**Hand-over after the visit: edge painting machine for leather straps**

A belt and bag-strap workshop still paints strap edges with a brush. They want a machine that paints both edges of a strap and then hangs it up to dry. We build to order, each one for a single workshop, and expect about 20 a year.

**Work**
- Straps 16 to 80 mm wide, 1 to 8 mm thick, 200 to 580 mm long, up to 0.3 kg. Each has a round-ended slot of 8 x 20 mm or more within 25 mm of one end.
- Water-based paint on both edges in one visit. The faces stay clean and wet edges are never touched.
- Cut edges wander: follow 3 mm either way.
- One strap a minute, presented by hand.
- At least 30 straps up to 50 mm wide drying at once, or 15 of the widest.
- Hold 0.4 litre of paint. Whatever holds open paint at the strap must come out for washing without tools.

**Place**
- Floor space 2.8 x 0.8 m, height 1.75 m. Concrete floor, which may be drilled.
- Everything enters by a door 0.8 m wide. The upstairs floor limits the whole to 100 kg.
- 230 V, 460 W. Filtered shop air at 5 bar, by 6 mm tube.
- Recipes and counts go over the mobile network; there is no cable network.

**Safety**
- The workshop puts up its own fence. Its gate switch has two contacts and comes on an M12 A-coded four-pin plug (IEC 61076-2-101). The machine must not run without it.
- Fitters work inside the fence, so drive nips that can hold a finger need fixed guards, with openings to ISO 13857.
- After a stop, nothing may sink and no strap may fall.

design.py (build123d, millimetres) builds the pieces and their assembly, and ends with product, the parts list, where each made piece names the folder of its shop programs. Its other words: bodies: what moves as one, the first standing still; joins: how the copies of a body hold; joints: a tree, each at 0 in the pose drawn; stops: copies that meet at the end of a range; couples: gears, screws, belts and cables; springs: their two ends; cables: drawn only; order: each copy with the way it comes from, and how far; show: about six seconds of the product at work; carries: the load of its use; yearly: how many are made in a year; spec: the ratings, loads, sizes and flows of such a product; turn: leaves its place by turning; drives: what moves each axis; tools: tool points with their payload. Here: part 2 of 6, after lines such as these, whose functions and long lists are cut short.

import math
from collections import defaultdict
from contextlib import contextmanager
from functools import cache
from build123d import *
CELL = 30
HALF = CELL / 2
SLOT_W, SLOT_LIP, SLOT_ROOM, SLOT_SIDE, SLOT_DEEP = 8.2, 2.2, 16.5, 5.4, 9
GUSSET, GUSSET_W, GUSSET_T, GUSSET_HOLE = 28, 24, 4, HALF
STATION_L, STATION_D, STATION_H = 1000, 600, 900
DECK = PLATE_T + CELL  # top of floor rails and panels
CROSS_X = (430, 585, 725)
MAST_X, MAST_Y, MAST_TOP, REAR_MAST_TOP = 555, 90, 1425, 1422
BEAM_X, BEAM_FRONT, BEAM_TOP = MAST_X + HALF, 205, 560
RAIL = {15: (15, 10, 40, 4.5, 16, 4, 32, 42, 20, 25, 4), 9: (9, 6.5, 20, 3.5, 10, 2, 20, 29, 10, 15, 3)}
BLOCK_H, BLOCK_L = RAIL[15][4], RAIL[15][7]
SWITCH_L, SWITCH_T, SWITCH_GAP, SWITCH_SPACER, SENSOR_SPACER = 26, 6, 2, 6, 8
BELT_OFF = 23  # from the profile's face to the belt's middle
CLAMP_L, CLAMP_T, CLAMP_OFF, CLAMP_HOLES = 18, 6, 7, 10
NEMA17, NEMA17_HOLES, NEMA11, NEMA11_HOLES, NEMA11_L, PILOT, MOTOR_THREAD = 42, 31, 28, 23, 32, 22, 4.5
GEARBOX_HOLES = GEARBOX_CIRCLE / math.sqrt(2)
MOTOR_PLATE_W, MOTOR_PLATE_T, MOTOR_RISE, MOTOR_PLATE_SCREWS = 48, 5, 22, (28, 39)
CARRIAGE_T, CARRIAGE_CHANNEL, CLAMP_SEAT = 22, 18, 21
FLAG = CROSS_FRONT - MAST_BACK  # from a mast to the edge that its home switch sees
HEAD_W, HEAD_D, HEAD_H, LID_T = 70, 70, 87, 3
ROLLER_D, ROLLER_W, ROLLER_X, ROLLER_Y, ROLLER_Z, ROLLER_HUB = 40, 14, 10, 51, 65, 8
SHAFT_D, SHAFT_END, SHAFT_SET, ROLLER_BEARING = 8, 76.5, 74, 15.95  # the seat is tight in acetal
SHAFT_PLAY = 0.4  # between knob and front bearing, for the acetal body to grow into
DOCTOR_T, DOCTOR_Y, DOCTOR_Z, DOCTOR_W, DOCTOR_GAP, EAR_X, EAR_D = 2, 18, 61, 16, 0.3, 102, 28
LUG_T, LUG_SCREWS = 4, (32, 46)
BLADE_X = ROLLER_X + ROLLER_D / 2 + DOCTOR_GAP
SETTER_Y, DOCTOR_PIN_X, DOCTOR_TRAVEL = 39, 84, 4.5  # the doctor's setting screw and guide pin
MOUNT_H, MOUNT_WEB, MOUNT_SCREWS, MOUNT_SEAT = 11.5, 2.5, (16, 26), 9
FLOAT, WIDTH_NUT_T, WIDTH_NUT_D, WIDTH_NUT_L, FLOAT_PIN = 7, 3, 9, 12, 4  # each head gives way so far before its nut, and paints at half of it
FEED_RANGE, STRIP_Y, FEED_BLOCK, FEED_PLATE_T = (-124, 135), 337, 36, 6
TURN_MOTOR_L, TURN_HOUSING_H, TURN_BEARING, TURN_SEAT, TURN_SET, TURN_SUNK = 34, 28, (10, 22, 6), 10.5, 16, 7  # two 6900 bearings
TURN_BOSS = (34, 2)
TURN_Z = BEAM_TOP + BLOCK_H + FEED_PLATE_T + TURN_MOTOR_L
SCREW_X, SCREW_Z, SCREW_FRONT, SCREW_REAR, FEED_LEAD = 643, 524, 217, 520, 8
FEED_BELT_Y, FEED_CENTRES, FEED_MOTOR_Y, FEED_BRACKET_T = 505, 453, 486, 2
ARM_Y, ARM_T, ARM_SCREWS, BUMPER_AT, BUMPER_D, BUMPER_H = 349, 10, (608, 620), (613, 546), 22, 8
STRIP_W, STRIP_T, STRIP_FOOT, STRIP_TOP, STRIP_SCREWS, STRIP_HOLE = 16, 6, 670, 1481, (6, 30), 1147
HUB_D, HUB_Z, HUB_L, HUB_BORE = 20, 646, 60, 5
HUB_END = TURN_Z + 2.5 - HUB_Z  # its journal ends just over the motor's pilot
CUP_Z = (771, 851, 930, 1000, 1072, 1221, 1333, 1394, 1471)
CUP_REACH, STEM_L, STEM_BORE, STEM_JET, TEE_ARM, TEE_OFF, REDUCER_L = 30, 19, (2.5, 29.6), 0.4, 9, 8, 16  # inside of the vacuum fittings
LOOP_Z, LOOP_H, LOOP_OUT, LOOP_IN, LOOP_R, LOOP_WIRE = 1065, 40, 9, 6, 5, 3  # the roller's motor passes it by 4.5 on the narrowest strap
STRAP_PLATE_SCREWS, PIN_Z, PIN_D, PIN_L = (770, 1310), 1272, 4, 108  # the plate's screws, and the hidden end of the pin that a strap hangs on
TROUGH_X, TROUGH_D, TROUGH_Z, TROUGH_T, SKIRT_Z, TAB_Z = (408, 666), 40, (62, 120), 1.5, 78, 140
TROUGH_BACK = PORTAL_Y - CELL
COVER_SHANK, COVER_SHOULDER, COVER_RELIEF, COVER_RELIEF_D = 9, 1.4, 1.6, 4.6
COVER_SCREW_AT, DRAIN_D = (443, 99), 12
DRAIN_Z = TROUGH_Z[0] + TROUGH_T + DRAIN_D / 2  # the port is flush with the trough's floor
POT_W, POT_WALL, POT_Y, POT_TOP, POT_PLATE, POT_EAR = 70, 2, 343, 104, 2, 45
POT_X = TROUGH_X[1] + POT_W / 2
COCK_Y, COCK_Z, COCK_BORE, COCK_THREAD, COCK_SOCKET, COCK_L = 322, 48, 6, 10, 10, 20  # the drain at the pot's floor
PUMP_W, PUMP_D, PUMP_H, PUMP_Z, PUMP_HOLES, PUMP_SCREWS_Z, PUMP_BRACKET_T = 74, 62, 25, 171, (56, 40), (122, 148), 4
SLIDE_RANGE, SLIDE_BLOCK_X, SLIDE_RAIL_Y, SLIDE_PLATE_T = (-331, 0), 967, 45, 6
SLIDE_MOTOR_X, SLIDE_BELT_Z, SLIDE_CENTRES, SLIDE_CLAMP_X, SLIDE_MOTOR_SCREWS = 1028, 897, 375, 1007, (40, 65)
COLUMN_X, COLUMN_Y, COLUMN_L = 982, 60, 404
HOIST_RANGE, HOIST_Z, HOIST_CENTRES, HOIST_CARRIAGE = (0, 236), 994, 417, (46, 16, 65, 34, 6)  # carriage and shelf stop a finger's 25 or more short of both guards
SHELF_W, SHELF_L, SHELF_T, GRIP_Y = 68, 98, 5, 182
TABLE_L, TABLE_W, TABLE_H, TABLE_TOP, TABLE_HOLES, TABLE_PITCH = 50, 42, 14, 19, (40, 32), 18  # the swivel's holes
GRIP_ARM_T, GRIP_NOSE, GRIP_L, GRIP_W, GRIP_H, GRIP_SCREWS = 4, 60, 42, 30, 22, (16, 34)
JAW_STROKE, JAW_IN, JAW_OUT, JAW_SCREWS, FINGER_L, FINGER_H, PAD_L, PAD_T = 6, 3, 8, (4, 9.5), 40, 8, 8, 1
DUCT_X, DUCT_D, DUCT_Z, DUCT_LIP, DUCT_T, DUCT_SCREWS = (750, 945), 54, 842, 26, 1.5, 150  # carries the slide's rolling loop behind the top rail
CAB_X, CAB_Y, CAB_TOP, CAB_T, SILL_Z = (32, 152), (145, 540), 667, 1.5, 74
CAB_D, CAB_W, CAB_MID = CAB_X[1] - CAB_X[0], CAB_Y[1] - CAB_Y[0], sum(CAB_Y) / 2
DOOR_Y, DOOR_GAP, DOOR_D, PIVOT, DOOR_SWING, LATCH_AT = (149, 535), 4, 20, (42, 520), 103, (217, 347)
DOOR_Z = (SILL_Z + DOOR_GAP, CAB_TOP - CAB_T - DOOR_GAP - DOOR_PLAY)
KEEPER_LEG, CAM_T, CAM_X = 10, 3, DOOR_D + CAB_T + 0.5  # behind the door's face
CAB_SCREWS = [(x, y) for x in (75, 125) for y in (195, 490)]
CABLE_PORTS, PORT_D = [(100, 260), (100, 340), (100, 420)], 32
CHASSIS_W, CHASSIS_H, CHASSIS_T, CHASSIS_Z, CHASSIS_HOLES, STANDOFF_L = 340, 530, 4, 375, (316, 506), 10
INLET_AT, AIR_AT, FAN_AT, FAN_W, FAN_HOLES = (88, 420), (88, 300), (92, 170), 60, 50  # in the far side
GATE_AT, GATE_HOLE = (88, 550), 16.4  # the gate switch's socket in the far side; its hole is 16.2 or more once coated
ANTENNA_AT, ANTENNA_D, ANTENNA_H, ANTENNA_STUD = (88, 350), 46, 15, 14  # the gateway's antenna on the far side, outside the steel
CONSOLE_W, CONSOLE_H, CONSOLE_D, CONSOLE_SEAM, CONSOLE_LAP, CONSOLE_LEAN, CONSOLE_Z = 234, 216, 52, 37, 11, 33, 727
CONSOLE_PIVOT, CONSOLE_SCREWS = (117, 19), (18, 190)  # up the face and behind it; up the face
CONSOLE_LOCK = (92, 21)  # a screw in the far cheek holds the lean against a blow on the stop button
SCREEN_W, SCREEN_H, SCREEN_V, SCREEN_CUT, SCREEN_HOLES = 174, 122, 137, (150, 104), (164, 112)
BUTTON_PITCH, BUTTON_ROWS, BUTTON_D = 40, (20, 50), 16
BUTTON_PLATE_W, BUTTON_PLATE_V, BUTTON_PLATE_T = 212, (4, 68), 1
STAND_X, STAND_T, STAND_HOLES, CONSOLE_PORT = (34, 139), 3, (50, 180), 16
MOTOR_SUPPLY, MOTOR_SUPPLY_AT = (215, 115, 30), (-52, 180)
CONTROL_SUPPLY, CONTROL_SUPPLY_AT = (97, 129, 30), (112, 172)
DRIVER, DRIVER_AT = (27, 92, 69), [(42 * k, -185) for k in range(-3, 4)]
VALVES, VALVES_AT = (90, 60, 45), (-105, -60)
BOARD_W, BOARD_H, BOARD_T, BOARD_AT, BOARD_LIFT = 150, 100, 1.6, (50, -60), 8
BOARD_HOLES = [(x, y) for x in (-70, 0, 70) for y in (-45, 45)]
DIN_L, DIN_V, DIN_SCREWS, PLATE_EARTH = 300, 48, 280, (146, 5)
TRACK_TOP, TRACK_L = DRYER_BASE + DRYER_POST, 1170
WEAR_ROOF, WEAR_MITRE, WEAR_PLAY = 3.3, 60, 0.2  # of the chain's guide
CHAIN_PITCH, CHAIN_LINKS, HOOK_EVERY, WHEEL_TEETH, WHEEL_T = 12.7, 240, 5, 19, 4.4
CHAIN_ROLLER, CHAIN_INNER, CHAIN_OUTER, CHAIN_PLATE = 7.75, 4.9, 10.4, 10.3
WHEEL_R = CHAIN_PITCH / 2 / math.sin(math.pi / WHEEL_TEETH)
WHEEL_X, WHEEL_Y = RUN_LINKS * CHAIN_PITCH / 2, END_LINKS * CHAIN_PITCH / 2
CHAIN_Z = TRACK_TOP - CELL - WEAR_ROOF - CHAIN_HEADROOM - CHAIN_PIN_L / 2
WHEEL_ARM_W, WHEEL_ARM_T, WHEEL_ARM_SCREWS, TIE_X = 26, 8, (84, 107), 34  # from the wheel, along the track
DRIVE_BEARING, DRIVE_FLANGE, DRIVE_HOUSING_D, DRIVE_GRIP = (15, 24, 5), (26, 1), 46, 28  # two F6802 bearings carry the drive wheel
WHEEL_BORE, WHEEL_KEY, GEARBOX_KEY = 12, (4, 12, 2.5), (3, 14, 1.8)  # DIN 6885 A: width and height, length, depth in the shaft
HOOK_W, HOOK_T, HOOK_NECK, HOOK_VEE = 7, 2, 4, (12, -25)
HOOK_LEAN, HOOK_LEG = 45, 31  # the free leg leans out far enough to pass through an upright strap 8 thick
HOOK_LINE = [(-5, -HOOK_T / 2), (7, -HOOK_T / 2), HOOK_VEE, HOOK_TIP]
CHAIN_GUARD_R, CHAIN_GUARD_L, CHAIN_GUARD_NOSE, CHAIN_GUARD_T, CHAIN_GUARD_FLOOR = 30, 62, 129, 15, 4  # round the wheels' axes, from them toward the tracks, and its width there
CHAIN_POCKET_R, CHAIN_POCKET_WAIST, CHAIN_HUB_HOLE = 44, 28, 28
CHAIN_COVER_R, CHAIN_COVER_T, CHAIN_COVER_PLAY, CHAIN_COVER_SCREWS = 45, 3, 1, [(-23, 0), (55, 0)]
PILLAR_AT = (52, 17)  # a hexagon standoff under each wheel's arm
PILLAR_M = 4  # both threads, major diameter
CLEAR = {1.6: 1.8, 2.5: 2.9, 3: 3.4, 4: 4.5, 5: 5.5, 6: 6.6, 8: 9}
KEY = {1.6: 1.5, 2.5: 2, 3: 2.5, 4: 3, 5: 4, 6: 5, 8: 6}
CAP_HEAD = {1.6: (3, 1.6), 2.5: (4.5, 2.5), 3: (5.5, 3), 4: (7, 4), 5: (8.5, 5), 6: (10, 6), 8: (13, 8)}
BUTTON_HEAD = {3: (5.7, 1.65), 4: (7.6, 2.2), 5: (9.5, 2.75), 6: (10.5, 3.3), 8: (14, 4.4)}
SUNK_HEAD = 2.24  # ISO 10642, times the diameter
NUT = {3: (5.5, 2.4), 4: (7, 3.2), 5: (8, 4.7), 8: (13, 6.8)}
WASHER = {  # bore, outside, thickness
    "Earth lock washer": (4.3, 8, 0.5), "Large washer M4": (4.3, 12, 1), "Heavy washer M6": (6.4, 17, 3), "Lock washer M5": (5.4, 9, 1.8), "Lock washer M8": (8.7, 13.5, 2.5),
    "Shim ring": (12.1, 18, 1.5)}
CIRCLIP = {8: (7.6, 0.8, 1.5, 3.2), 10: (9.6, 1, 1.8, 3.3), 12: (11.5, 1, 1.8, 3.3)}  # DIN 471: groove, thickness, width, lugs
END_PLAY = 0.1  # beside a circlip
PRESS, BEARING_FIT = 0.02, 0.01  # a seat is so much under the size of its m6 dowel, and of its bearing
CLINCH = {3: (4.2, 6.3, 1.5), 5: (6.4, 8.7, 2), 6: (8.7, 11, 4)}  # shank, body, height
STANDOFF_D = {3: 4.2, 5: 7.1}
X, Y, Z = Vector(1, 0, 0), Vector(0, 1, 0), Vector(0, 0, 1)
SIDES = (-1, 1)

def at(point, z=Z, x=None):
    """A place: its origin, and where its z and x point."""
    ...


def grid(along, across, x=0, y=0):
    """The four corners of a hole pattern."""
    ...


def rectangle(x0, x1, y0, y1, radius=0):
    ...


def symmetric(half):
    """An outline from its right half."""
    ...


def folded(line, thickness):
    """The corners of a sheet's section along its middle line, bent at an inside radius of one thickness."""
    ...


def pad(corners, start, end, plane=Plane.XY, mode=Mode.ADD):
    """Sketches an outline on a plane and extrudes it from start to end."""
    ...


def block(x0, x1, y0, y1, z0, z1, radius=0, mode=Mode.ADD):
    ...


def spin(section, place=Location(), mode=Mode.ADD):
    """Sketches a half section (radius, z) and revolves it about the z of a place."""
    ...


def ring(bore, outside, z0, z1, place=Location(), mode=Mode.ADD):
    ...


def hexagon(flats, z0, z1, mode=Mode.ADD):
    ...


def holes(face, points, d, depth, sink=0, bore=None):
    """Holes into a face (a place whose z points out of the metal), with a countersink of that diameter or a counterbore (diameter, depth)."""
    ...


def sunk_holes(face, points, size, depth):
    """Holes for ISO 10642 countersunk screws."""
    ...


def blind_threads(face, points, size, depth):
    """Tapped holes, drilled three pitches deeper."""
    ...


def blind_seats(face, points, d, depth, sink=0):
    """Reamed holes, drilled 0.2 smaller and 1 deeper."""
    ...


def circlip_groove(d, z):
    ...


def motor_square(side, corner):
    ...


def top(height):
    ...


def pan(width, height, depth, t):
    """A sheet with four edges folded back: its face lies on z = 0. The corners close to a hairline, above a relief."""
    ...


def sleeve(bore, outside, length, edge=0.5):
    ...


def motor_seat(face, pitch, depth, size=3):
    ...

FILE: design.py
def make_roller():
    rim, end = ROLLER_D / 2, ROLLER_W + ROLLER_HUB
    with BuildPart() as roller:
        spin([(SHAFT_D / 2, 0), (rim - 0.5, 0), (rim, 0.5), (rim, ROLLER_W - 0.5), (rim - 0.5, ROLLER_W), (9, ROLLER_W), (9, end - 0.5), (8.5, end), (SHAFT_D / 2, end)])
        holes(at((0, 9, end - ROLLER_HUB / 2), Y), [(0, 0)], 3, 9)
    return roller.part


SHAFT_GROOVE = HEAD_D + 1 + END_PLAY  # behind the rear bearing's flange


def make_roller_shaft():
    """Its knob, in front of the head, and a circlip keep both bearings in; the far end takes the gear motor's 3 mm D shaft."""
    radius, shoulder = SHAFT_D / 2 - 0.01, -1 - SHAFT_PLAY
    with BuildPart() as shaft:
        spin([(0, -9), (8, -9, 3), (8, -2.5), (7.5, -2), (5, -2), (5, shoulder), (radius, shoulder), (radius, SHAFT_END - 0.5), (radius - 0.5, SHAFT_END), (0, SHAFT_END)])
        circlip_groove(SHAFT_D, SHAFT_GROOVE)
        blind_seats(top(SHAFT_END), [(0, 0)], 3.05, 7)
        holes(at((0, SHAFT_D / 2, SHAFT_SET), Y), [(0, 0)], 2.5, SHAFT_D)
    return shaft.part


def make_roller_motor_mount():
    with BuildPart() as mount:
        block(-5, MOUNT_SCREWS[1] + 5, -7, 7, 0, MOUNT_H, 1)
        block(-5, MOUNT_SCREWS[0] - 5, -7, 7, 0, MOUNT_H - MOUNT_WEB, mode=Mode.SUBTRACT)
        holes(top(MOUNT_H), [(0, 0)], 4.2, MOUNT_WEB)  # N20 boss and screws; it stands on edge, to pass the strip's loop
        holes(top(MOUNT_H), [(0, side * 4.5) for side in SIDES], CLEAR[1.6], MOUNT_WEB)
        holes(top(MOUNT_H), [(x, 0) for x in MOUNT_SCREWS], CLEAR[3], MOUNT_H, bore=(6, MOUNT_H - MOUNT_SEAT))
    return mount.part


def make_doctor():
    """Its blade meters the film on the roller. A screw draws it back against a spring, 0.5 a turn; a pin guides it, and the knob clamps its ear."""
    blade = BLADE_X + DOCTOR_T / 2
    with BuildPart() as doctor:
        pad(folded([(blade, ROLLER_Y + ROLLER_W / 2 + 1), (blade, DOCTOR_Y), (EAR_X, DOCTOR_Y)], DOCTOR_T), -DOCTOR_W / 2, DOCTOR_W / 2)
        with BuildSketch(Plane(at((EAR_X, DOCTOR_Y, 0), Y))):
            Circle(EAR_D / 2)
        extrude(amount=DOCTOR_T / 2, both=True)
        with BuildSketch(Plane(at((EAR_X, DOCTOR_Y, 0), Y))):
            SlotCenterToCenter(DOCTOR_TRAVEL, CLEAR[4])
            with Locations((DOCTOR_PIN_X - EAR_X, 0)):
                SlotCenterToCenter(DOCTOR_TRAVEL, 3.2)
        extrude(amount=DOCTOR_T, both=True, mode=Mode.SUBTRACT)
        holes(at((BLADE_X + DOCTOR_T, 0, 0), X), [(SETTER_Y, 0)], 3, DOCTOR_T)
    return doctor.part


def make_doctor_lug():
    x, y = HEAD_W + LUG_T / 2, DOCTOR_Y + (DOCTOR_T + LUG_T) / 2
    with BuildPart() as lug:
        pad(folded([(x, LUG_SCREWS[1] + 6), (x, y), (EAR_X + 8, y)], LUG_T), -DOCTOR_W / 2, DOCTOR_W / 2)
        holes(at((HEAD_W + LUG_T, 0, 0), X), [(v, 0) for v in (*LUG_SCREWS, SETTER_Y)], CLEAR[3], LUG_T)
        holes(at((EAR_X, y - LUG_T / 2, 0), -Y), [(0, 0)], 4, LUG_T)
        holes(at((DOCTOR_PIN_X, y - LUG_T / 2, 0), -Y), [(0, 0)], 3 - PRESS, LUG_T)
    return lug.part


# ---------------------------------------------------------------- feed and suction strip


def make_feed_plate():
    edge, arm, tip = NEMA17 / 2 + 1, ARM_Y + ARM_T / 2 - STRIP_Y, ARM_SCREWS[1] + 7 - MAST_X
    with BuildPart() as plate:
        pad([(-edge, -edge, 3), (edge, -edge, 3), (edge, arm - 16, 3), (tip, arm - 8, 5), (tip, arm + 8, 5), (edge, FEED_BLOCK + 18, 3), (-edge, FEED_BLOCK + 18, 3)], 0, FEED_PLATE_T)
        sunk_holes(at((0, 0, 0), -Z), grid(NEMA17_HOLES, NEMA17_HOLES), 3, FEED_PLATE_T)
        holes(top(FEED_PLATE_T), grid(RAIL[15][9], RAIL[15][8], 0, FEED_BLOCK), CLEAR[3], FEED_PLATE_T)
        holes(top(FEED_PLATE_T), [(x - MAST_X, arm) for x in ARM_SCREWS], CLEAR[4], FEED_PLATE_T)
    return plate.part


BEAM_SIDE = BEAM_X + CELL + 2 - SCREW_X  # just clear of the feed beam, from the feed screw


def make_nut_arm():
    head = BEAM_TOP + BLOCK_H - SCREW_Z
    with BuildPart() as arm:
        pad([(-10, -14, 6), (14, -14, 6), (14, 10, 6), (ARM_SCREWS[1] + 7 - SCREW_X, head), (BEAM_SIDE, head), (BEAM_SIDE, 8, 6)], 0, ARM_T)
        holes(top(ARM_T), [(0, 0)], 10.3, ARM_T)
        holes(top(ARM_T), [(0, side * 8) for side in SIDES], 3, ARM_T)
        holes(top(ARM_T), [(BUMPER_AT[0] - SCREW_X, BUMPER_AT[1] - SCREW_Z)], 4, ARM_T)
        blind_threads(at((0, head, ARM_T / 2), Y), [(x - SCREW_X, 0) for x in ARM_SCREWS], 4, 8)
    return arm.part


HANGER_FOOT = 12  # under the feed screw


def screw_hanger(horn):
    """Screwed into both slots under the feed beam, with the seat of a 625 bearing. The front one has a horn for the buffer."""
    slot, under = BEAM_X - HALF - SCREW_X, BEAM_TOP - CELL - SCREW_Z
    crest = [(BEAM_SIDE + 17, 13, 4), (BEAM_SIDE + 17, 30, 2), (BEAM_SIDE, 30, 2), (BEAM_SIDE, under, 3.5)] if horn else [(-12, 13, 3), (-22, under, 4)]
    with BuildPart() as hanger:
        pad([(slot - 8, -HANGER_FOOT, 2), (13, -HANGER_FOOT, 6), (13, 13, 6), *crest, (slot - 8, under)], 0, ARM_T)
        holes(at((0, 0, 0), -Z) if horn else top(ARM_T), [(0, 0)], 11, ARM_T, bore=(16 - BEARING_FIT, 5))  # 16 N7
        holes(at((slot, under, ARM_T / 2), Y), [(0, 0), (CELL, 0)], CLEAR[5], under + HANGER_FOOT)
    return hanger.part


def make_front_hanger():
    return screw_hanger(True)


def make_rear_hanger():
    return screw_hanger(False)


FEED_MOTOR_Z = SCREW_Z - FEED_CENTRES
FEED_FOOT = [(side * 15, STATION_D - 2.5 * CELL - FEED_MOTOR_Y) for side in SIDES]


def make_feed_motor_bracket():
    rise, t = FEED_MOTOR_Z - DECK, FEED_BRACKET_T
    with BuildPart() as bracket:
        pad(folded([(t / 2, rise + NEMA17 / 2 + 1), (t / 2, t / 2), (FEED_FOOT[0][1] + 10, t / 2)], t), -MOTOR_PLATE_W / 2, MOTOR_PLATE_W / 2, Plane.YZ)
        holes(top(t), FEED_FOOT, CLEAR[5], t)
        with BuildSketch(Plane(at((0, 0, rise), -Y))):  # slotted, to tension the belt
            SlotOverall(PILOT + 3.4, PILOT + 0.4, rotation=90)
            with Locations(*grid(NEMA17_HOLES, NEMA17_HOLES)):
                SlotOverall(CLEAR[3] + 3, CLEAR[3], rotation=90)
        extrude(amount=-t, mode=Mode.SUBTRACT)
    return bracket.part


PILOT_SEAT, TURN_FLANGE = (PILOT + 0.05, 2.5), (25, 1.5)
HUB_GROOVE = TURN_Z + TURN_SEAT - TURN_BEARING[2] - CIRCLIP[TURN_BEARING[0]][1] - 2 * END_PLAY - HUB_Z


def make_turn_housing():
    """Sits on the turn motor's pilot. Its two bearings keep the strip's leverage off the motor's shaft."""
    with BuildPart() as housing:
        pad(motor_square(NEMA17, NEMA17 / 12), 0, TURN_HOUSING_H - TURN_BOSS[1])
        ring(0, TURN_BOSS[0], 0, TURN_HOUSING_H)
        holes(at((0, 0, 0), -Z), [(0, 0)], TURN_BEARING[1] - BEARING_FIT, TURN_HOUSING_H, bore=PILOT_SEAT)  # 22 N7, both seats in one bore
        holes(top(TURN_HOUSING_H), grid(NEMA17_HOLES, NEMA17_HOLES), CLEAR[3], TURN_HOUSING_H, bore=(6.5, TURN_SUNK))
        holes(at((0, NEMA17 / 2, TURN_SET), Y), [(0, 0)], 4, NEMA17 / 2)  # for the set screw and its key
    return housing.part


def make_strip_hub():
    seat, radius, journal, shoulder = STRIP_FOOT - HUB_Z, HUB_D / 2, TURN_BEARING[0] / 2 - 0.005, TURN_Z + TURN_HOUSING_H + TURN_FLANGE[1] - HUB_Z
    with BuildPart() as hub:
        spin([(0, HUB_END), (journal - 0.2, HUB_END), (journal, HUB_END + 0.2), (journal, shoulder), (6.5, shoulder), (6.5, 0),
              (radius - 0.5, 0), (radius, 0.5), (radius, HUB_L - 0.5), (radius - 0.5, HUB_L), (0, HUB_L)])
        circlip_groove(TURN_BEARING[0], HUB_GROOVE)
        blind_seats(at((0, 0, HUB_END), -Z), [(0, 0)], HUB_BORE, 23)
        block(-HUB_D, HUB_D, -HUB_D, STRIP_T / 2, seat, HUB_L, mode=Mode.SUBTRACT)
        holes(at((0, STRIP_T / 2, seat), -Y), [(0, z) for z in STRIP_SCREWS], 4, HUB_D)
        holes(at((0, radius, TURN_Z + TURN_SET - HUB_Z), Y), [(0, 0)], 2.5, radius)
    return hub.part


def make_strip():
    """Its two screws are tightened with the feed home and its hole centred on the hanging pin. Pushed at its top, it springs 220 aside under 27 N, at 0.6 of its yield."""
    with BuildPart() as strip:
        block(-STRIP_W / 2, STRIP_W / 2, 0, STRIP_TOP - STRIP_FOOT, -STRIP_T / 2, STRIP_T / 2)
        face = top(STRIP_T / 2)
        holes(face, [(0, z) for z in STRIP_SCREWS], CLEAR[4], STRIP_T)
        holes(face, [(0, z - STRIP_FOOT) for z in (*CUP_Z, STRIP_HOLE)], CLEAR[5], STRIP_T)
        holes(face, [(0, PIN_Z - STRIP_FOOT)], 2 * PIN_D, STRIP_T)  # lets the hanging pin through
        holes(at((-STRIP_W / 2, LOOP_Z - STRIP_FOOT, 0), -X), [(side * LOOP_H / 2, 0) for side in SIDES], LOOP_WIRE + 0.1, LOOP_IN + 1)
    return strip.part


def make_strip_loop():
    with BuildPart() as loop:
        with BuildLine():
            FilletPolyline((LOOP_IN, -LOOP_H / 2), (-LOOP_OUT, -LOOP_H / 2), (-LOOP_OUT, LOOP_H / 2), (LOOP_IN, LOOP_H / 2), radius=LOOP_R)
        with BuildSketch(Plane(at((LOOP_IN, -LOOP_H / 2, 0), X))):
            Circle(LOOP_WIRE / 2)
        sweep()
    return loop.part


STEM_THREAD = 11


def make_cup_stem():
    """M5 at one end, a barb for the cup at the other. The jet lets an uncovered cup leak only 1.3 litres a minute: one covered cup keeps 40 kPa, six keep 70."""
    tip, bore, floor, jet = STEM_L + 4, STEM_BORE[0] / 2, STEM_BORE[1] - STEM_THREAD, STEM_JET / 2
    passage = [(1.15, tip), (jet, tip - 1.55), (jet, floor + 0.6), (bore, floor), (bore, -STEM_THREAD)]
    with BuildPart() as stem:
        spin([*passage, (2, -STEM_THREAD), (2.5, 0.5 - STEM_THREAD), (2.5, 0), (4, 0), (4, STEM_L), (2, STEM_L), (2, STEM_L + 2), (2.4, STEM_L + 2), (1.8, tip)])
    return stem.part


# ---------------------------------------------------------------- paint trough and pot

TROUGH_L, TROUGH_H = TROUGH_X[1] - TROUGH_X[0], TROUGH_Z[1] - TROUGH_Z[0]


def make_trough():
    """Its back lies on y = 0, with a tab for the portal post."""
    t, tab = TROUGH_T, CROSS_X[0] - TROUGH_X[0]
    with BuildPart() as trough:
        pad(folded([(t / 2 - TROUGH_D, TROUGH_H - 12), (t / 2 - TROUGH_D, t / 2), (-t / 2, t / 2), (-t / 2, TROUGH_H)], t), t, TROUGH_L - t, Plane.YZ)
        pad(rectangle(tab - 9, tab + 9, TROUGH_H - 10, TAB_Z + 10 - TROUGH_Z[0], 3), 0, t, Plane.XZ)
        holes(at((tab, 0, TAB_Z - TROUGH_Z[0]), Y), [(0, 0)], CLEAR[5], t)
        holes(at((-TROUGH_X[0], -TROUGH_D, -TROUGH_Z[0]), -Y), [COVER_SCREW_AT], CLINCH[6][0], t)
    return trough.part


def trough_end():
    pad([(-TROUGH_D, 0, 2 * TROUGH_T), (0, 0, 2 * TROUGH_T), (0, TROUGH_H), (-TROUGH_D, TROUGH_H, 2)], 0, TROUGH_T)


def make_trough_end():
    with BuildPart() as end:
        trough_end()
    return end.part


def make_trough_outlet():
    with BuildPart() as end:
        trough_end()
        holes(top(TROUGH_T), [(-TROUGH_D / 2, DRAIN_Z - TROUGH_Z[0])], DRAIN_D, TROUGH_T)
    return end.part


def make_trough_cover():
    t = TROUGH_T
    with BuildPart() as cover:
        pad(folded([(-TROUGH_D - t / 2, SKIRT_Z - TROUGH_Z[0]), (-TROUGH_D - t / 2, TROUGH_H + t / 2), (-2, TROUGH_H + t / 2)], t), 0, TROUGH_L, Plane.YZ)
        holes(at((-TROUGH_X[0], -TROUGH_D - t, -TROUGH_Z[0]), -Y), [COVER_SCREW_AT], CLEAR[6], t)
        with BuildSketch(Plane.XY.offset(TROUGH_H)):  # paint is poured in here, and runs on into the pot
            with Locations((TROUGH_L / 2, -12), (TROUGH_L / 2, -27)):
                SlotOverall(TROUGH_L - 20, 9)
        extrude(amount=t, mode=Mode.SUBTRACT)
    return cover.part


def make_cover_screw():
    root, end, thread = COVER_RELIEF_D / 2, -COVER_SHANK, -COVER_SHOULDER - COVER_RELIEF
    stem = [(0, end), (root, end), (3, end + 0.7), (3, thread), (root, thread), (root, -COVER_SHOULDER), (3.2, -COVER_SHOULDER), (3.2, 0)]
    with BuildPart() as screw:
        spin([*stem, (19.5, 0), (20, 0.5), (20, 3.5), (19.5, 4), (11, 4), (11, 9), (10, 10), (0, 10)])
    return screw.part


POT_H = POT_TOP - DECK - 2 * POT_PLATE


def make_pot():
    with BuildPart() as pot:
        with BuildSketch():
            RectangleRounded(POT_W, POT_W, 2 * POT_WALL)
            RectangleRounded(POT_W - 2 * POT_WALL, POT_W - 2 * POT_WALL, POT_WALL, mode=Mode.SUBTRACT)
        extrude(amount=POT_H)
        holes(at((-POT_W / 2, TROUGH_BACK - TROUGH_D / 2 - POT_Y, DRAIN_Z - DECK - POT_PLATE), -X), [(0, 0)], DRAIN_D, POT_WALL)
        holes(at((-POT_W / 2, COCK_Y - POT_Y, COCK_Z - DECK - POT_PLATE), -X), [(0, 0)], COCK_BORE, POT_WALL)
    return pot.part


def make_pot_base():
    edge, ear = POT_W / 2, CROSS_X[2] - POT_X
    with BuildPart() as base:
        pad([(-edge, -edge, 4), (2 * ear - edge, -edge, 2), (2 * ear - edge, -POT_EAR - 8, 4), (edge, -POT_EAR - 8, 4), (edge, edge, 4), (-edge, edge, 4)], 0, POT_PLATE)
        holes(top(POT_PLATE), [(ear, -POT_EAR)], CLEAR[5], POT_PLATE)
    return base.part


def make_pot_top():
    """A loose lid under the lance's collar. It draws off forward, by a slot behind the lance, so that the pot can be wiped out."""
    edge, slot = POT_W / 2 - 0.5, 5.5
    with BuildPart() as plate:
        pad(symmetric([(edge, -edge, 4), (edge, edge, 4), (slot, edge, 2), (slot, -slot, 5)]), 0, POT_PLATE)
    return plate.part


def make_pump_bracket():
    back, t = TROUGH_BACK - POT_Y, PUMP_BRACKET_T
    with BuildPart() as bracket:
        pad(folded([(-PUMP_D / 2, -t / 2), (back - t / 2, -t / 2), (back - t / 2, POT_TOP + 2 - PUMP_Z)], t), 1 - POT_W / 2, PUMP_W / 2 + 10, Plane.YZ)
        holes(top(0), [(0, 0)], 38, t)
        holes(top(0), grid(*PUMP_HOLES), 4, t)
        holes(at((CROSS_X[2] - POT_X, back - t, -PUMP_Z), -Y), [(0, z) for z in PUMP_SCREWS_Z], CLEAR[5], t)
    return bracket.part


# ---------------------------------------------------------------- transfer

SLIDE_CLAMP_SCREWS = [(SLIDE_CLAMP_X - COLUMN_X + side * CLAMP_HOLES / 2, 2 * CELL + BELT_OFF + CLAMP_OFF - COLUMN_Y) for side in SIDES]
SLIDE_BLOCK_SCREWS = grid(RAIL[15][8], RAIL[15][9], SLIDE_BLOCK_X - COLUMN_X, SLIDE_RAIL_Y - COLUMN_Y)


def make_slide_plate():
    """The column stands on its origin."""
    face = top(SLIDE_PLATE_T)
    with BuildPart() as plate:
        pad([(-21, -90, 2), (20, -90, 2), (20, 12, 3), (36, 12, 2), (36, 37, 2), (-44, 37, 2), (-44, 0, 2), (-33, 0, 3), (-33, -36, 2), (-21, -36, 3)], 0, SLIDE_PLATE_T)
        sunk_holes(face, SLIDE_BLOCK_SCREWS, 3, SLIDE_PLATE_T)
        holes(face, SLIDE_CLAMP_SCREWS, CLEAR[3], SLIDE_PLATE_T)
        holes(face, [(0, HALF)], CLEAR[8], SLIDE_PLATE_T)
        holes(face, [(0, -CELL - GUSSET_HOLE), (-HALF - GUSSET_HOLE, HALF)], 6, SLIDE_PLATE_T)
    return plate.part


DUCT_L = DUCT_X[1] - DUCT_X[0]
DUCT_HOLES = [((DUCT_L + side * DUCT_SCREWS) / 2, 0) for side in SIDES]


def make_cable_duct():
    t, slot = DUCT_T, STATION_H - HALF - DUCT_Z
    with BuildPart() as duct:
        pad(folded([(t / 2, slot + 9), (t / 2, t / 2), (DUCT_D - t / 2, t / 2), (DUCT_D - t / 2, DUCT_LIP)], t), 0, DUCT_L, Plane.YZ)
        holes(at((0, t, slot), Y), DUCT_HOLES, CLEAR[5], t)
    return duct.part


SHELF_Y = COLUMN_Y + CELL + BLOCK_H

def make_shelf():
    with BuildPart() as shelf:
        pad(symmetric([(10.5, CARRIAGE_CHANNEL, 2), (10.5, 0, 1), (SHELF_W / 2, 0, 2), (SHELF_W / 2, SHELF_L - 18, 2), (TABLE_L / 2, SHELF_L, 2)]), 0, SHELF_T)
        block(HALF + SWITCH_SPACER - 1, HALF + SWITCH_SPACER + SWITCH_T + 1, FLAG - BLOCK_H, 4, 0, SHELF_T, 1)  # flag for the home switch
        sunk_holes(top(SHELF_T), [(side * HOIST_CARRIAGE[3] / 2, CARRIAGE_T / 2) for side in SIDES], 4, SHELF_T)
        holes(top(SHELF_T), grid(*TABLE_HOLES, 0, GRIP_Y - SHELF_Y), 3, SHELF_T)
    return shelf.part


def make_gripper_arm():
    with BuildPart() as arm:
        block(-26, GRIP_NOSE - 4, -GRIP_W / 2, GRIP_W / 2, 0, GRIP_ARM_T, 2)
        sunk_holes(top(GRIP_ARM_T), [(side * TABLE_PITCH / 2, 0) for side in SIDES], 3, GRIP_ARM_T)
        holes(top(GRIP_ARM_T), [(GRIP_NOSE - x, 0) for x in GRIP_SCREWS], 3, GRIP_ARM_T)
    return arm.part


def make_finger():
    """Bowed, so that it reaches over the wet edge and touches the strap's face only."""
    heel = FINGER_L - PAD_L
    with BuildPart() as finger:
        pad([(1, JAW_OUT), (heel - 9, JAW_OUT, 4), (heel, 1.1), (FINGER_L, 1.1), (FINGER_L, 3.6, 1), (heel + 1, 4, 4), (heel - 8, JAW_OUT + 3, 4), (1, JAW_OUT + 3)], -FINGER_H / 2, FINGER_H / 2)
        holes(at((0, JAW_OUT + 3, 0), Y), [(x, 0) for x in JAW_SCREWS], CLEAR[2.5], 3)
    return finger.part


def make_finger_pad():
    with BuildPart() as rubber:
        block(-PAD_L, 0, -FINGER_H / 2, FINGER_H / 2, 0, PAD_T, 0.5)
    return rubber.part


# ---------------------------------------------------------------- cabinet and console

CABINET = Location((CAB_X[0], CAB_MID, DECK))  # the middle of its lower front edge
IN_CABINET = CABINET.inverse()
CONSOLE = at((0, CAB_MID, CONSOLE_Z), Vector(-math.cos(math.radians(CONSOLE_LEAN)), 0, math.sin(math.radians(CONSOLE_LEAN))), -Y)
STAND_MID = sum(STAND_X) / 2
EARTH_AT, EARTH_LUG_L, EARTH_LUG_T = (70, 480), 14, 0.8  # stud in the far side
DOOR_EARTH = (PIVOT[0], 480)  # stud in the door's upper edge


def make_cabinet_shell():
    side, back = (CAB_W - CAB_T) / 2, CAB_D - CAB_T / 2
    with BuildPart() as shell:
        pad(folded([(0, -side), (back, -side), (back, side), (0, side)], CAB_T), 0, CAB_TOP - CAB_T - DECK)
        holes(at((CAB_D, 0, CHASSIS_Z - DECK), X), grid(*CHASSIS_HOLES), STANDOFF_D[5], CAB_T)
        far = IN_CABINET * at((0, CAB_Y[1] - CAB_T, 0), -Y)
        holes(far, [AIR_AT, ANTENNA_AT], 12.3, CAB_T)
        holes(far, [GATE_AT], GATE_HOLE, CAB_T)
        holes(far, grid(FAN_HOLES, FAN_HOLES, *FAN_AT) + [EARTH_AT], CLEAR[4], CAB_T)
        holes(far, [(INLET_AT[0] + k * 20, INLET_AT[1]) for k in SIDES], CLEAR[3], CAB_T)
        with BuildSketch(Plane(far)):  # inlet, fan grille and air outlet
            with Locations(INLET_AT):
                RectangleRounded(28, 48, 1)
            with Locations(FAN_AT, (FAN_AT[0], CAB_TOP - 70)):
                with GridLocations(0, 8, 1, 5):
                    SlotOverall(48, 4)
        extrude(amount=-CAB_T, mode=Mode.SUBTRACT)
    return shell.part


def make_cabinet_floor():
    """Its front is folded up into the sill, so that the door clears the frame's end rail."""
    t, sill, edge = CAB_T, SILL_Z - DECK, CAB_W / 2 - CAB_T
    with BuildPart() as floor:
        pad(folded([(CAB_D - 2 * t, t / 2), (t / 2, t / 2), (t / 2, sill - t / 2), (22, sill - t / 2)], t), -edge, edge, Plane.XZ)
        inside = IN_CABINET * top(DECK + t)
        holes(inside, CAB_SCREWS, CLINCH[5][0], t)
        holes(inside, CABLE_PORTS, PORT_D + 0.3, t)
        holes(IN_CABINET * top(SILL_Z), [PIVOT], CLINCH[6][0], sill)
    return floor.part


def make_cabinet_top():
    with BuildPart() as lid:
        pad([(0, -CAB_W / 2), (CAB_D, -CAB_W / 2, 2 * CAB_T), (CAB_D, CAB_W / 2, 2 * CAB_T), (0, CAB_W / 2)], -CAB_T, 0)
        face = Location((-CAB_X[0], -CAB_MID, 0))
        holes(face, [PIVOT], CLINCH[6][0], CAB_T)
        holes(face, grid(*STAND_HOLES, STAND_MID, CAB_MID), CLINCH[5][0], CAB_T)
        holes(face, [(STAND_MID, CAB_MID)], CONSOLE_PORT, CAB_T)
    return lid.part


DOOR = at((CAB_X[0], sum(DOOR_Y) / 2, sum(DOOR_Z) / 2), -X, -Y)
LATCH = at((CAB_X[0], *LATCH_AT), -X, -Y)


def make_door():
    with BuildPart() as door:
        pan(DOOR_Y[1] - DOOR_Y[0], DOOR_Z[1] - DOOR_Z[0], DOOR_D, CAB_T)
        holes(DOOR.inverse() * top(DOOR_Z[1]), [PIVOT], 4.2, DOOR_Z[1] - DOOR_Z[0])
        holes(DOOR.inverse() * top(DOOR_Z[1]), [DOOR_EARTH], CLEAR[4], CAB_T)
        holes(DOOR.inverse() * LATCH, [(0, 0)], 20.4, CAB_T)
        holes(DOOR.inverse() * LATCH, [(0, side * 19) for side in SIDES], CLEAR[4], CAB_T)
    return door.part


def make_latch_cam():
    with BuildPart() as cam:
        block(-10, LATCH_AT[0] - DOOR_Y[0] - 1.5, -10, 10, 0, CAM_T, 6)
        block(-4.1, 4.1, -4.1, 4.1, 0, CAM_T, mode=Mode.SUBTRACT)
    return cam.part


def make_latch_keeper():
    with BuildPart() as keeper:
        pad(folded([(20, CAB_T / 2), (-CAB_T / 2, CAB_T / 2), (-CAB_T / 2, KEEPER_LEG)], CAB_T), -20, 20)
    return keeper.part


def make_chassis():
    units = [(MOTOR_SUPPLY, MOTOR_SUPPLY_AT), (CONTROL_SUPPLY, CONTROL_SUPPLY_AT), (VALVES, VALVES_AT), *((DRIVER, p) for p in DRIVER_AT)]
    with BuildPart() as plate:
        block(-CHASSIS_W / 2, CHASSIS_W / 2, -CHASSIS_H / 2, CHASSIS_H / 2, -CHASSIS_T, 0, 4)
        holes(top(0), grid(*CHASSIS_HOLES), CLEAR[5], CHASSIS_T)
        holes(top(0), [(x + u, y + v) for size, (x, y) in units for u, v in ears(size)] + [(side * DIN_SCREWS / 2, DIN_V) for side in SIDES] + [PLATE_EARTH], 4, CHASSIS_T)
        holes(Pos(*BOARD_AT), BOARD_HOLES, STANDOFF_D[3], CHASSIS_T)
    return plate.part


def make_controller_board():
    with BuildPart() as board:
        block(-BOARD_W / 2, BOARD_W / 2, -BOARD_H / 2, BOARD_H / 2, 0, BOARD_T)
        holes(top(BOARD_T), BOARD_HOLES, 3.2, BOARD_T)
    return board.part


BUTTONS = [(BUTTON_PITCH * k, v) for v in BUTTON_ROWS for k in range(-2, 3)]
LAP_SCREWS = [(v, CONSOLE_LAP / 2 - CONSOLE_SEAM) for v in CONSOLE_SCREWS]
IN_CONSOLE = Location((0, -CONSOLE_H / 2, 0))  # the middle of the face's lower edge
CONSOLE_PORT_V = 30


def make_console():
    with BuildPart() as console:
        pan(CONSOLE_W, CONSOLE_H, CONSOLE_SEAM, CAB_T)
        holes(IN_CONSOLE, BUTTONS, BUTTON_D + 0.2, CAB_T)
        holes(IN_CONSOLE, grid(*SCREEN_HOLES, 0, SCREEN_V), CLEAR[3], CAB_T)
        with BuildSketch(Plane(IN_CONSOLE * Pos(0, SCREEN_V))):
            RectangleRounded(*SCREEN_CUT, 1)
        extrude(amount=-CAB_T, mode=Mode.SUBTRACT)
        side = IN_CONSOLE * at((CONSOLE_W / 2, 0, 0), X)
        holes(side, [(CONSOLE_PIVOT[0], -CONSOLE_PIVOT[1])], CLINCH[6][0], CONSOLE_W)
        holes(side, LAP_SCREWS, CLEAR[3], CONSOLE_W)
        holes(IN_CONSOLE * at((-CONSOLE_W / 2, 0, 0), -X), [CONSOLE_LOCK], CLINCH[5][0], CAB_T)
    return console.part


def make_button_plate():
    """The buttons' ring nuts clamp it to the console."""
    with BuildPart() as plate:
        block(-BUTTON_PLATE_W / 2, BUTTON_PLATE_W / 2, *BUTTON_PLATE_V, 0, BUTTON_PLATE_T, 2)
        holes(top(BUTTON_PLATE_T), BUTTONS, BUTTON_D + 0.2, BUTTON_PLATE_T)
    return plate.part


def make_console_back():
    with BuildPart() as back:
        pan(CONSOLE_W - 2 * CAB_T, CONSOLE_H - 2 * CAB_T - 0.6, CONSOLE_D - CONSOLE_SEAM + CONSOLE_LAP, CAB_T)
        holes(IN_CONSOLE * at((CONSOLE_W / 2, 0, 0), X), [(v, -CONSOLE_D - z) for v, z in LAP_SCREWS], CLINCH[3][0], CONSOLE_W)
        holes(IN_CONSOLE, [(0, CONSOLE_PORT_V)], CONSOLE_PORT, CAB_T)
    return back.part


def make_console_stand():
    pivot, lock = ((CONSOLE * Pos(0, v, -behind)).position - Vector(STAND_MID, CAB_MID, CAB_TOP) for v, behind in (CONSOLE_PIVOT, CONSOLE_LOCK))
    cheek, foot, knee = (CONSOLE_W + STAND_T) / 2, (STAND_X[1] - STAND_X[0]) / 2, 3 * STAND_T
    with BuildPart() as stand:
        pad(folded([(-cheek, pivot.Z + 20), (-cheek, STAND_T / 2), (cheek, STAND_T / 2), (cheek, pivot.Z + 20)], STAND_T), -foot, foot, Plane.YZ)
        pad([(-foot, 0), (foot, 0), (foot, knee), (pivot.X - 2, pivot.Z + 48, 13), (-foot, knee)], -CONSOLE_W, CONSOLE_W, Plane.XZ, Mode.INTERSECT)
        holes(at((0, -CONSOLE_W, 0), -Y), [(pivot.X, pivot.Z)], CLEAR[6], 2 * CONSOLE_W)
        holes(at((0, 0, 0), -Y), [(lock.X, lock.Z)], CLEAR[5], CONSOLE_W)
        holes(top(STAND_T), grid(*STAND_HOLES), CLEAR[5], STAND_T)
        holes(top(STAND_T), [(0, 0)], CONSOLE_PORT + 10, STAND_T)
    return stand.part


# ---------------------------------------------------------------- hook conveyor

TIE_Y = TIE_X * WHEEL_R / (sum(WHEEL_ARM_SCREWS) / 2)  # the tie bar's screws lie on the arms' middle lines


def wheel_arm():
    """Slants from a wheel at the origin out to its track, in whose slot it slides to tension the chain."""
    middle = sum(WHEEL_ARM_SCREWS) / 2
    slant = Plane.XY.rotated((0, 0, math.degrees(math.atan2(WHEEL_R, middle))))
    pad(rectangle(-13, math.hypot(middle, WHEEL_R) + 21, -WHEEL_ARM_W / 2, WHEEL_ARM_W / 2, 2), -WHEEL_ARM_T / 2, WHEEL_ARM_T / 2, slant)
    holes(top(WHEEL_ARM_T / 2), [(x, WHEEL_R) for x in WHEEL_ARM_SCREWS], CLEAR[6], WHEEL_ARM_T)
    holes(top(WHEEL_ARM_T / 2), [(TIE_X, TIE_Y)], 5, WHEEL_ARM_T)
    holes(top(WHEEL_ARM_T / 2), [PILLAR_AT], PILLAR_M, WHEEL_ARM_T)


def make_idler_arm():
    with BuildPart() as arm:
        wheel_arm()
        holes(top(WHEEL_ARM_T / 2), [(0, 0)], 8, WHEEL_ARM_T)
    return arm.part


def make_drive_arm():
    with BuildPart() as arm:
        wheel_arm()
        Cylinder(MOTOR_PLATE_W / 2, WHEEL_ARM_T)
        motor_seat(top(WHEEL_ARM_T / 2), GEARBOX_HOLES, WHEEL_ARM_T)
    return arm.part


def make_tie_bar():
    reach = WHEEL_Y + TIE_Y
    with BuildPart() as bar:
        block(-10, 10, -reach - 10, reach + 10, 0, WHEEL_ARM_T, 2)
        holes(top(WHEEL_ARM_T), [(0, side * reach) for side in SIDES], CLEAR[5], WHEEL_ARM_T)
    return bar.part


WHEEL_RING = 9  # length of an idler's inner ring
WHEEL_HUB = 12  # from the drive wheel's middle to its hub's end
WHEEL_SPACER_D = 14


def make_wheel_spacer():
    with BuildPart() as spacer:
        sleeve(8.2, WHEEL_SPACER_D, TRACK_TOP - CHAIN_Z - WHEEL_RING / 2)
    return spacer.part


# Heights over the drive wheel's middle
ARM_RISE = TRACK_TOP - CHAIN_Z
DRIVE_STEP = WHEEL_T / 2 + WASHER["Shim ring"][2]
DRIVE_FOOT = DRIVE_STEP + END_PLAY + DRIVE_FLANGE[1]
DRIVE_COLLAR, DRIVE_SHAFT_TOP, KEYWAY_END = ARM_RISE - 0.5, ARM_RISE + 4, ARM_RISE - 13
DRIVE_GROOVE, WHEEL_KEY_Z = -WHEEL_HUB - CIRCLIP[WHEEL_BORE][1] - END_PLAY, (WHEEL_T / 2 - WHEEL_HUB) / 2
DRIVE_HOUSING_H, DRIVE_RECESS, DRIVE_COLLAR_D = ARM_RISE - DRIVE_FOOT, (DRIVE_FLANGE[0] + 0.5, DRIVE_FLANGE[1] + 0.5), 17.6


def key_top(d, key):
    """From the axis of a shaft of that diameter."""
    return d / 2 - key[2] + key[0]


def parallel_key(key, seat, mode=Mode.ADD):
    """Round-ended, along the x of the floor of its seat."""
    with BuildSketch(Plane(seat)) as sketch:
        SlotOverall(key[1], key[0])
    extrude(sketch.sketch, amount=key[0], mode=mode)


WHEEL_KEY_SEAT = at((WHEEL_BORE / 2 - WHEEL_KEY[2], 0, WHEEL_KEY_Z), X, Z)


def make_drive_housing():
    """Hangs under the drive arm on the gearbox's screws. Its two bearings take the chain's pull, so that the gearbox gives torque only."""
    with BuildPart() as housing:
        ring(0, DRIVE_HOUSING_D, 0, DRIVE_HOUSING_H)
        holes(top(DRIVE_HOUSING_H), [(0, 0)], DRIVE_BEARING[1] - BEARING_FIT, DRIVE_HOUSING_H, bore=DRIVE_RECESS)  # 24 N7, both seats in one bore
        holes(at((0, 0, 0), -Z), grid(GEARBOX_HOLES, GEARBOX_HOLES), CLEAR[3], DRIVE_HOUSING_H, bore=(6.5, DRIVE_HOUSING_H - DRIVE_GRIP))
    return housing.part


def make_drive_shaft():
    """Hangs by its collar in the housing's bearings, keyed to the gearbox's 8 mm shaft and to the chain wheel, whose middle lies on z = 0."""
    stub, journal, collar, end = WHEEL_BORE / 2 - 0.01, DRIVE_BEARING[0] / 2 - 0.005, DRIVE_COLLAR_D / 2, DRIVE_GROOVE - 2.5
    with BuildPart() as shaft:
        spin([(0, end), (stub - 0.5, end), (stub, end + 0.5), (stub, DRIVE_STEP), (journal - 0.4, DRIVE_STEP), (journal, DRIVE_STEP + 0.4), (journal, DRIVE_COLLAR),
              (collar, DRIVE_COLLAR), (collar, DRIVE_SHAFT_TOP - 0.5), (collar - 0.5, DRIVE_SHAFT_TOP), (0, DRIVE_SHAFT_TOP)])
        circlip_groove(WHEEL_BORE, DRIVE_GROOVE)
        blind_seats(top(DRIVE_SHAFT_TOP), [(0, 0)], 8.05, 22)
        block(0, key_top(8, GEARBOX_KEY) + 0.2, -GEARBOX_KEY[0] / 2, GEARBOX_KEY[0] / 2, KEYWAY_END, DRIVE_SHAFT_TOP, mode=Mode.SUBTRACT)
        holes(at((journal, 0, KEYWAY_END), X), [(0, 0)], 4, journal)  # the keyway runs out into it
        parallel_key(WHEEL_KEY, WHEEL_KEY_SEAT, Mode.SUBTRACT)
    return shaft.part


# Guards and covers lie about the point between two wheels, with x toward the tracks
WHEEL_PAIR = [(0, side * WHEEL_Y) for side in SIDES]
PILLARS = [(PILLAR_AT[0], side * (WHEEL_Y + PILLAR_AT[1])) for side in SIDES]


def loop_end(radius):
    """Follows the chain round both wheels, and narrows to pass between the wear strips' tips."""
    edge = WHEEL_Y + radius
    half = [(CHAIN_GUARD_L, CHAIN_GUARD_NOSE / 2, 8), (CHAIN_GUARD_L - edge + CHAIN_GUARD_NOSE / 2, edge, 8), (-radius, edge, radius)]
    return half + [(x, -y, r) for x, y, r in reversed(half)]


def make_chain_guard():
    """Fills the loop where the chain runs onto the wheels, and lies under their teeth and holes, inside the hooks' way."""
    face = CHAIN_GUARD_T / 2
    with BuildPart() as guard:
        pad(loop_end(CHAIN_GUARD_R), -face, face)
        with BuildSketch(Plane.XY.offset(face)):
            with Locations(*WHEEL_PAIR):
                Circle(CHAIN_POCKET_R)
            Rectangle(CHAIN_POCKET_WAIST, 2 * WHEEL_Y)
        extrude(amount=CHAIN_GUARD_FLOOR - CHAIN_GUARD_T, mode=Mode.SUBTRACT)
        holes(top(face), WHEEL_PAIR, CHAIN_HUB_HOLE, CHAIN_GUARD_T)
        holes(top(face), PILLARS, WASHER["Large washer M4"][1] + 0.8, CHAIN_GUARD_T)  # the cover's washers locate it
        blind_threads(top(face), CHAIN_COVER_SCREWS, 4, 10)
    return guard.part


def chain_cover(*posts):
    """Lies over wheels and chain, and closes round the posts that the wheels hang on."""
    with BuildPart() as cover:
        pad(loop_end(CHAIN_COVER_R), 0, CHAIN_COVER_T)
        for point, d in zip(WHEEL_PAIR, posts):
            holes(top(CHAIN_COVER_T), [point], d + CHAIN_COVER_PLAY, CHAIN_COVER_T)
        holes(top(CHAIN_COVER_T), PILLARS + CHAIN_COVER_SCREWS, CLEAR[4] + CHAIN_COVER_PLAY, CHAIN_COVER_T)
    return cover.part


def make_near_chain_cover():
    return chain_cover(WHEEL_SPACER_D, DRIVE_HOUSING_D)


def make_far_chain_cover():
    return chain_cover(WHEEL_SPACER_D, WHEEL_SPACER_D)


def wear_strip_section():
    """Two hooked legs slide into the track's lower slot from its end; two lips carry the chain by its upper plates. x points up."""
    ledge = CHAIN_Z + CHAIN_INNER / 2 - TRACK_TOP + CELL
    neck, throat, room, hook = SLOT_W / 2 - 0.1, CHAIN_ROLLER / 2 + 0.25, CHAIN_PLATE / 2 + 0.4, SLOT_LIP + WEAR_PLAY
    corners = symmetric([(room, -WEAR_ROOF), (room, ledge), (throat, ledge), (throat, ledge - 2.5), (room + 2.5, ledge - 2.5), (room + 2.5, 0), (neck, 0), (neck, hook), (neck + 0.6, hook), (neck - 0.4, 5), (neck - 1.4, 5), (neck - 1.4, 0)])
    return [(height, across) for across, height in corners]


def make_wear_strip():
    """Its mitred ends reach out toward the wheels, and give each lip a ramp of 30 degrees that picks up a chain 2.5 low."""
    run = HALF * math.tan(math.radians(WEAR_MITRE))
    with BuildPart() as strip:
        pad(wear_strip_section(), -run, TRACK_L + run)
        pad([(-HALF, -run), (HALF, run), (HALF, TRACK_L - run), (-HALF, TRACK_L + run)], -HALF, HALF, Plane.XZ, Mode.INTERSECT)
        sunk_holes(at((-WEAR_ROOF, 0, TRACK_L / 2), -X), [(0, 0)], 3, WEAR_ROOF)  # one screw, so that the chain can't drag it along
    return strip.part


def make_hook():
    """Takes a strap by its slot. The narrow free leg enters it with 1 to spare on each side, 13 degrees askew in leather 8 thick."""
    foot, tip = (Vector(x, 0, z) for x, z in HOOK_LINE[2:])
    leg = Plane(tip, x_dir=tip - foot, z_dir=(tip - foot).cross(Y))
    with BuildPart() as hook:
        pad(folded(HOOK_LINE, HOOK_T), -HOOK_W / 2, HOOK_W / 2, Plane.XZ)
        holes(top(0), [(0, 0)], 3.2, HOOK_T)
        for side in SIDES:  # lead-in
            pad([(7 - HOOK_LEG, side * HOOK_W / 2), (0, side * HOOK_W / 2), (0, side * HOOK_T / 2), (-5, side * HOOK_NECK / 2), (14 - HOOK_LEG, side * HOOK_NECK / 2)], -HOOK_T, HOOK_T, leg, Mode.SUBTRACT)
    return hook.part


# ---------------------------------------------------------------- standard parts


def shank(d, length):
    return [(0, -length), (0.38 * d, -length), (d / 2, 0.12 * d - length)]


def make_cap_screw(d, length):
    head, tall = CAP_HEAD[d]
    with BuildPart() as screw:
        spin([*shank(d, length), (d / 2, 0), (head / 2, 0), (head / 2, 0.9 * tall), (0.45 * head, tall), (0, tall)])
        hexagon(KEY[d], 0.45 * tall, tall, Mode.SUBTRACT)
    return screw.part


def make_button_screw(d, length):
    head, tall = BUTTON_HEAD[d]
    with BuildPart() as screw:
        spin([*shank(d, length), (d / 2, 0), (head / 2, 0), (head / 2, 0.2 * tall), (0.39 * head, 0.65 * tall), (0.23 * head, tall), (0, tall)])
        hexagon(0.62 * d, 0.35 * tall, tall, Mode.SUBTRACT)
    return screw.part


def make_sunk_screw(d, length):
    head = SUNK_HEAD * d
    with BuildPart() as screw:
        spin([*shank(d, length), (d / 2, (d - head) / 2), (head / 2, 0), (0, 0)])
        hexagon(0.62 * d, -0.44 * d, 0, Mode.SUBTRACT)
    return screw.part


def make_set_screw(d, length):
    with BuildPart() as screw:
        spin([*shank(d, length), (d / 2, 0), (0, 0)])
        hexagon(d / 2, -0.4 * length, 0, Mode.SUBTRACT)
    return screw.part


def make_pivot_screw():
    with BuildPart() as screw:
        spin([(0, -9), (1.6, -9), (2, -8.6), (2, -5.4), (3, -5.4), (3, 1), (0, 1)])
        hexagon(3, -2, 1, Mode.SUBTRACT)
    return screw.part


def make_thumb_screw(length=10, collar=6):
    with BuildPart() as screw:
        spin([*shank(4, length), (2, 0), (4, 0), (4, collar), (8, collar, 0.5), (8, collar + 3.5, 1), (0, collar + 3.5)])
    return screw.part


def make_shoulder_screw():
    shoulder = FLOAT + WIDTH_NUT_T
    with BuildPart() as screw:
        spin([*shank(3, 7), (1.5, 0), (FLOAT_PIN / 2, 0), (FLOAT_PIN / 2, shoulder), (3.5, shoulder), (3.5, shoulder + 2.7), (3.2, shoulder + 3), (0, shoulder + 3)])
        hexagon(2, shoulder + 1, shoulder + 3, Mode.SUBTRACT)
    return screw.part


def make_wheel_key():
    with BuildPart() as key:
        parallel_key(WHEEL_KEY, Location())
    return key.part


def make_nut(d):
    with BuildPart() as nut:
        hexagon(NUT[d][0], 0, NUT[d][1])
        ring(0, d, 0, NUT[d][1], mode=Mode.SUBTRACT)
    return nut.part


def make_lock_nut(d):
    with BuildPart() as nut:
        hexagon(NUT[d][0], 0, NUT[d][1])
        spin([(0, NUT[d][1]), (2.6, NUT[d][1]), (2.2, 4), (0, 4)])
        ring(0, d, 0, 4, mode=Mode.SUBTRACT)
    return nut.part


def make_circlip(d):
    groove, thickness, width, lugs = CIRCLIP[d]
    with BuildPart() as clip:
        ring(0, groove + 1.6 * width, 0, thickness, Location((0, 0.2 * width, 0)))
        block(-0.41 * d, 0.41 * d, 0.5 - groove / 2 - lugs, 0, 0, thickness, 1)
        ring(0, groove, 0, thickness, mode=Mode.SUBTRACT)
        block(-0.11 * d, 0.11 * d, -d, 0, 0, thickness, mode=Mode.SUBTRACT)
        holes(top(thickness), [(side * 0.26 * d, -groove / 2 - 1.3) for side in SIDES], 0.15 * d, thickness)
    return clip.part


def make_washer(bore, outside, thickness):
    with BuildPart() as washer:
        ring(bore, outside, 0, thickness)
    return washer.part


def make_earth_lug():
    with BuildPart() as lug:
        block(-4, EARTH_LUG_L, -4, 4, 0, EARTH_LUG_T, 3.9)
        ring(3.1, 4.6, EARTH_LUG_T, 7, Location((EARTH_LUG_L - 4, 0, 0)))
        holes(top(EARTH_LUG_T), [(0, 0)], WASHER["Earth lock washer"][0], EARTH_LUG_T)
    return lug.part


def make_hammer_nut(d):
    with BuildPart() as nut:
        pad(symmetric([(6.2, -4.2), (8, -2.4), (8, 0)]), -3.9, 3.9, Plane.YZ)
        pad([(-3.9, -8, 3.5), (3.9, -8), (3.9, 8, 3.5), (-3.9, 8)], -4.2, 0, mode=Mode.INTERSECT)
        pad([(-3.9, -3.9, 3.5), (3.9, -3.9), (3.9, 3.9, 3.5), (-3.9, 3.9)], 0, 1.6)
        ring(0, d, -5, 2, mode=Mode.SUBTRACT)
    return nut.part


def make_clinch_nut(d):
    neck, body, tall = CLINCH[d]
    with BuildPart() as nut:
        spin([(d / 2, -0.9), (neck / 2, -0.9), (neck / 2, 0), (body / 2, 0), (body / 2, tall), (d / 2, tall)])
    return nut.part
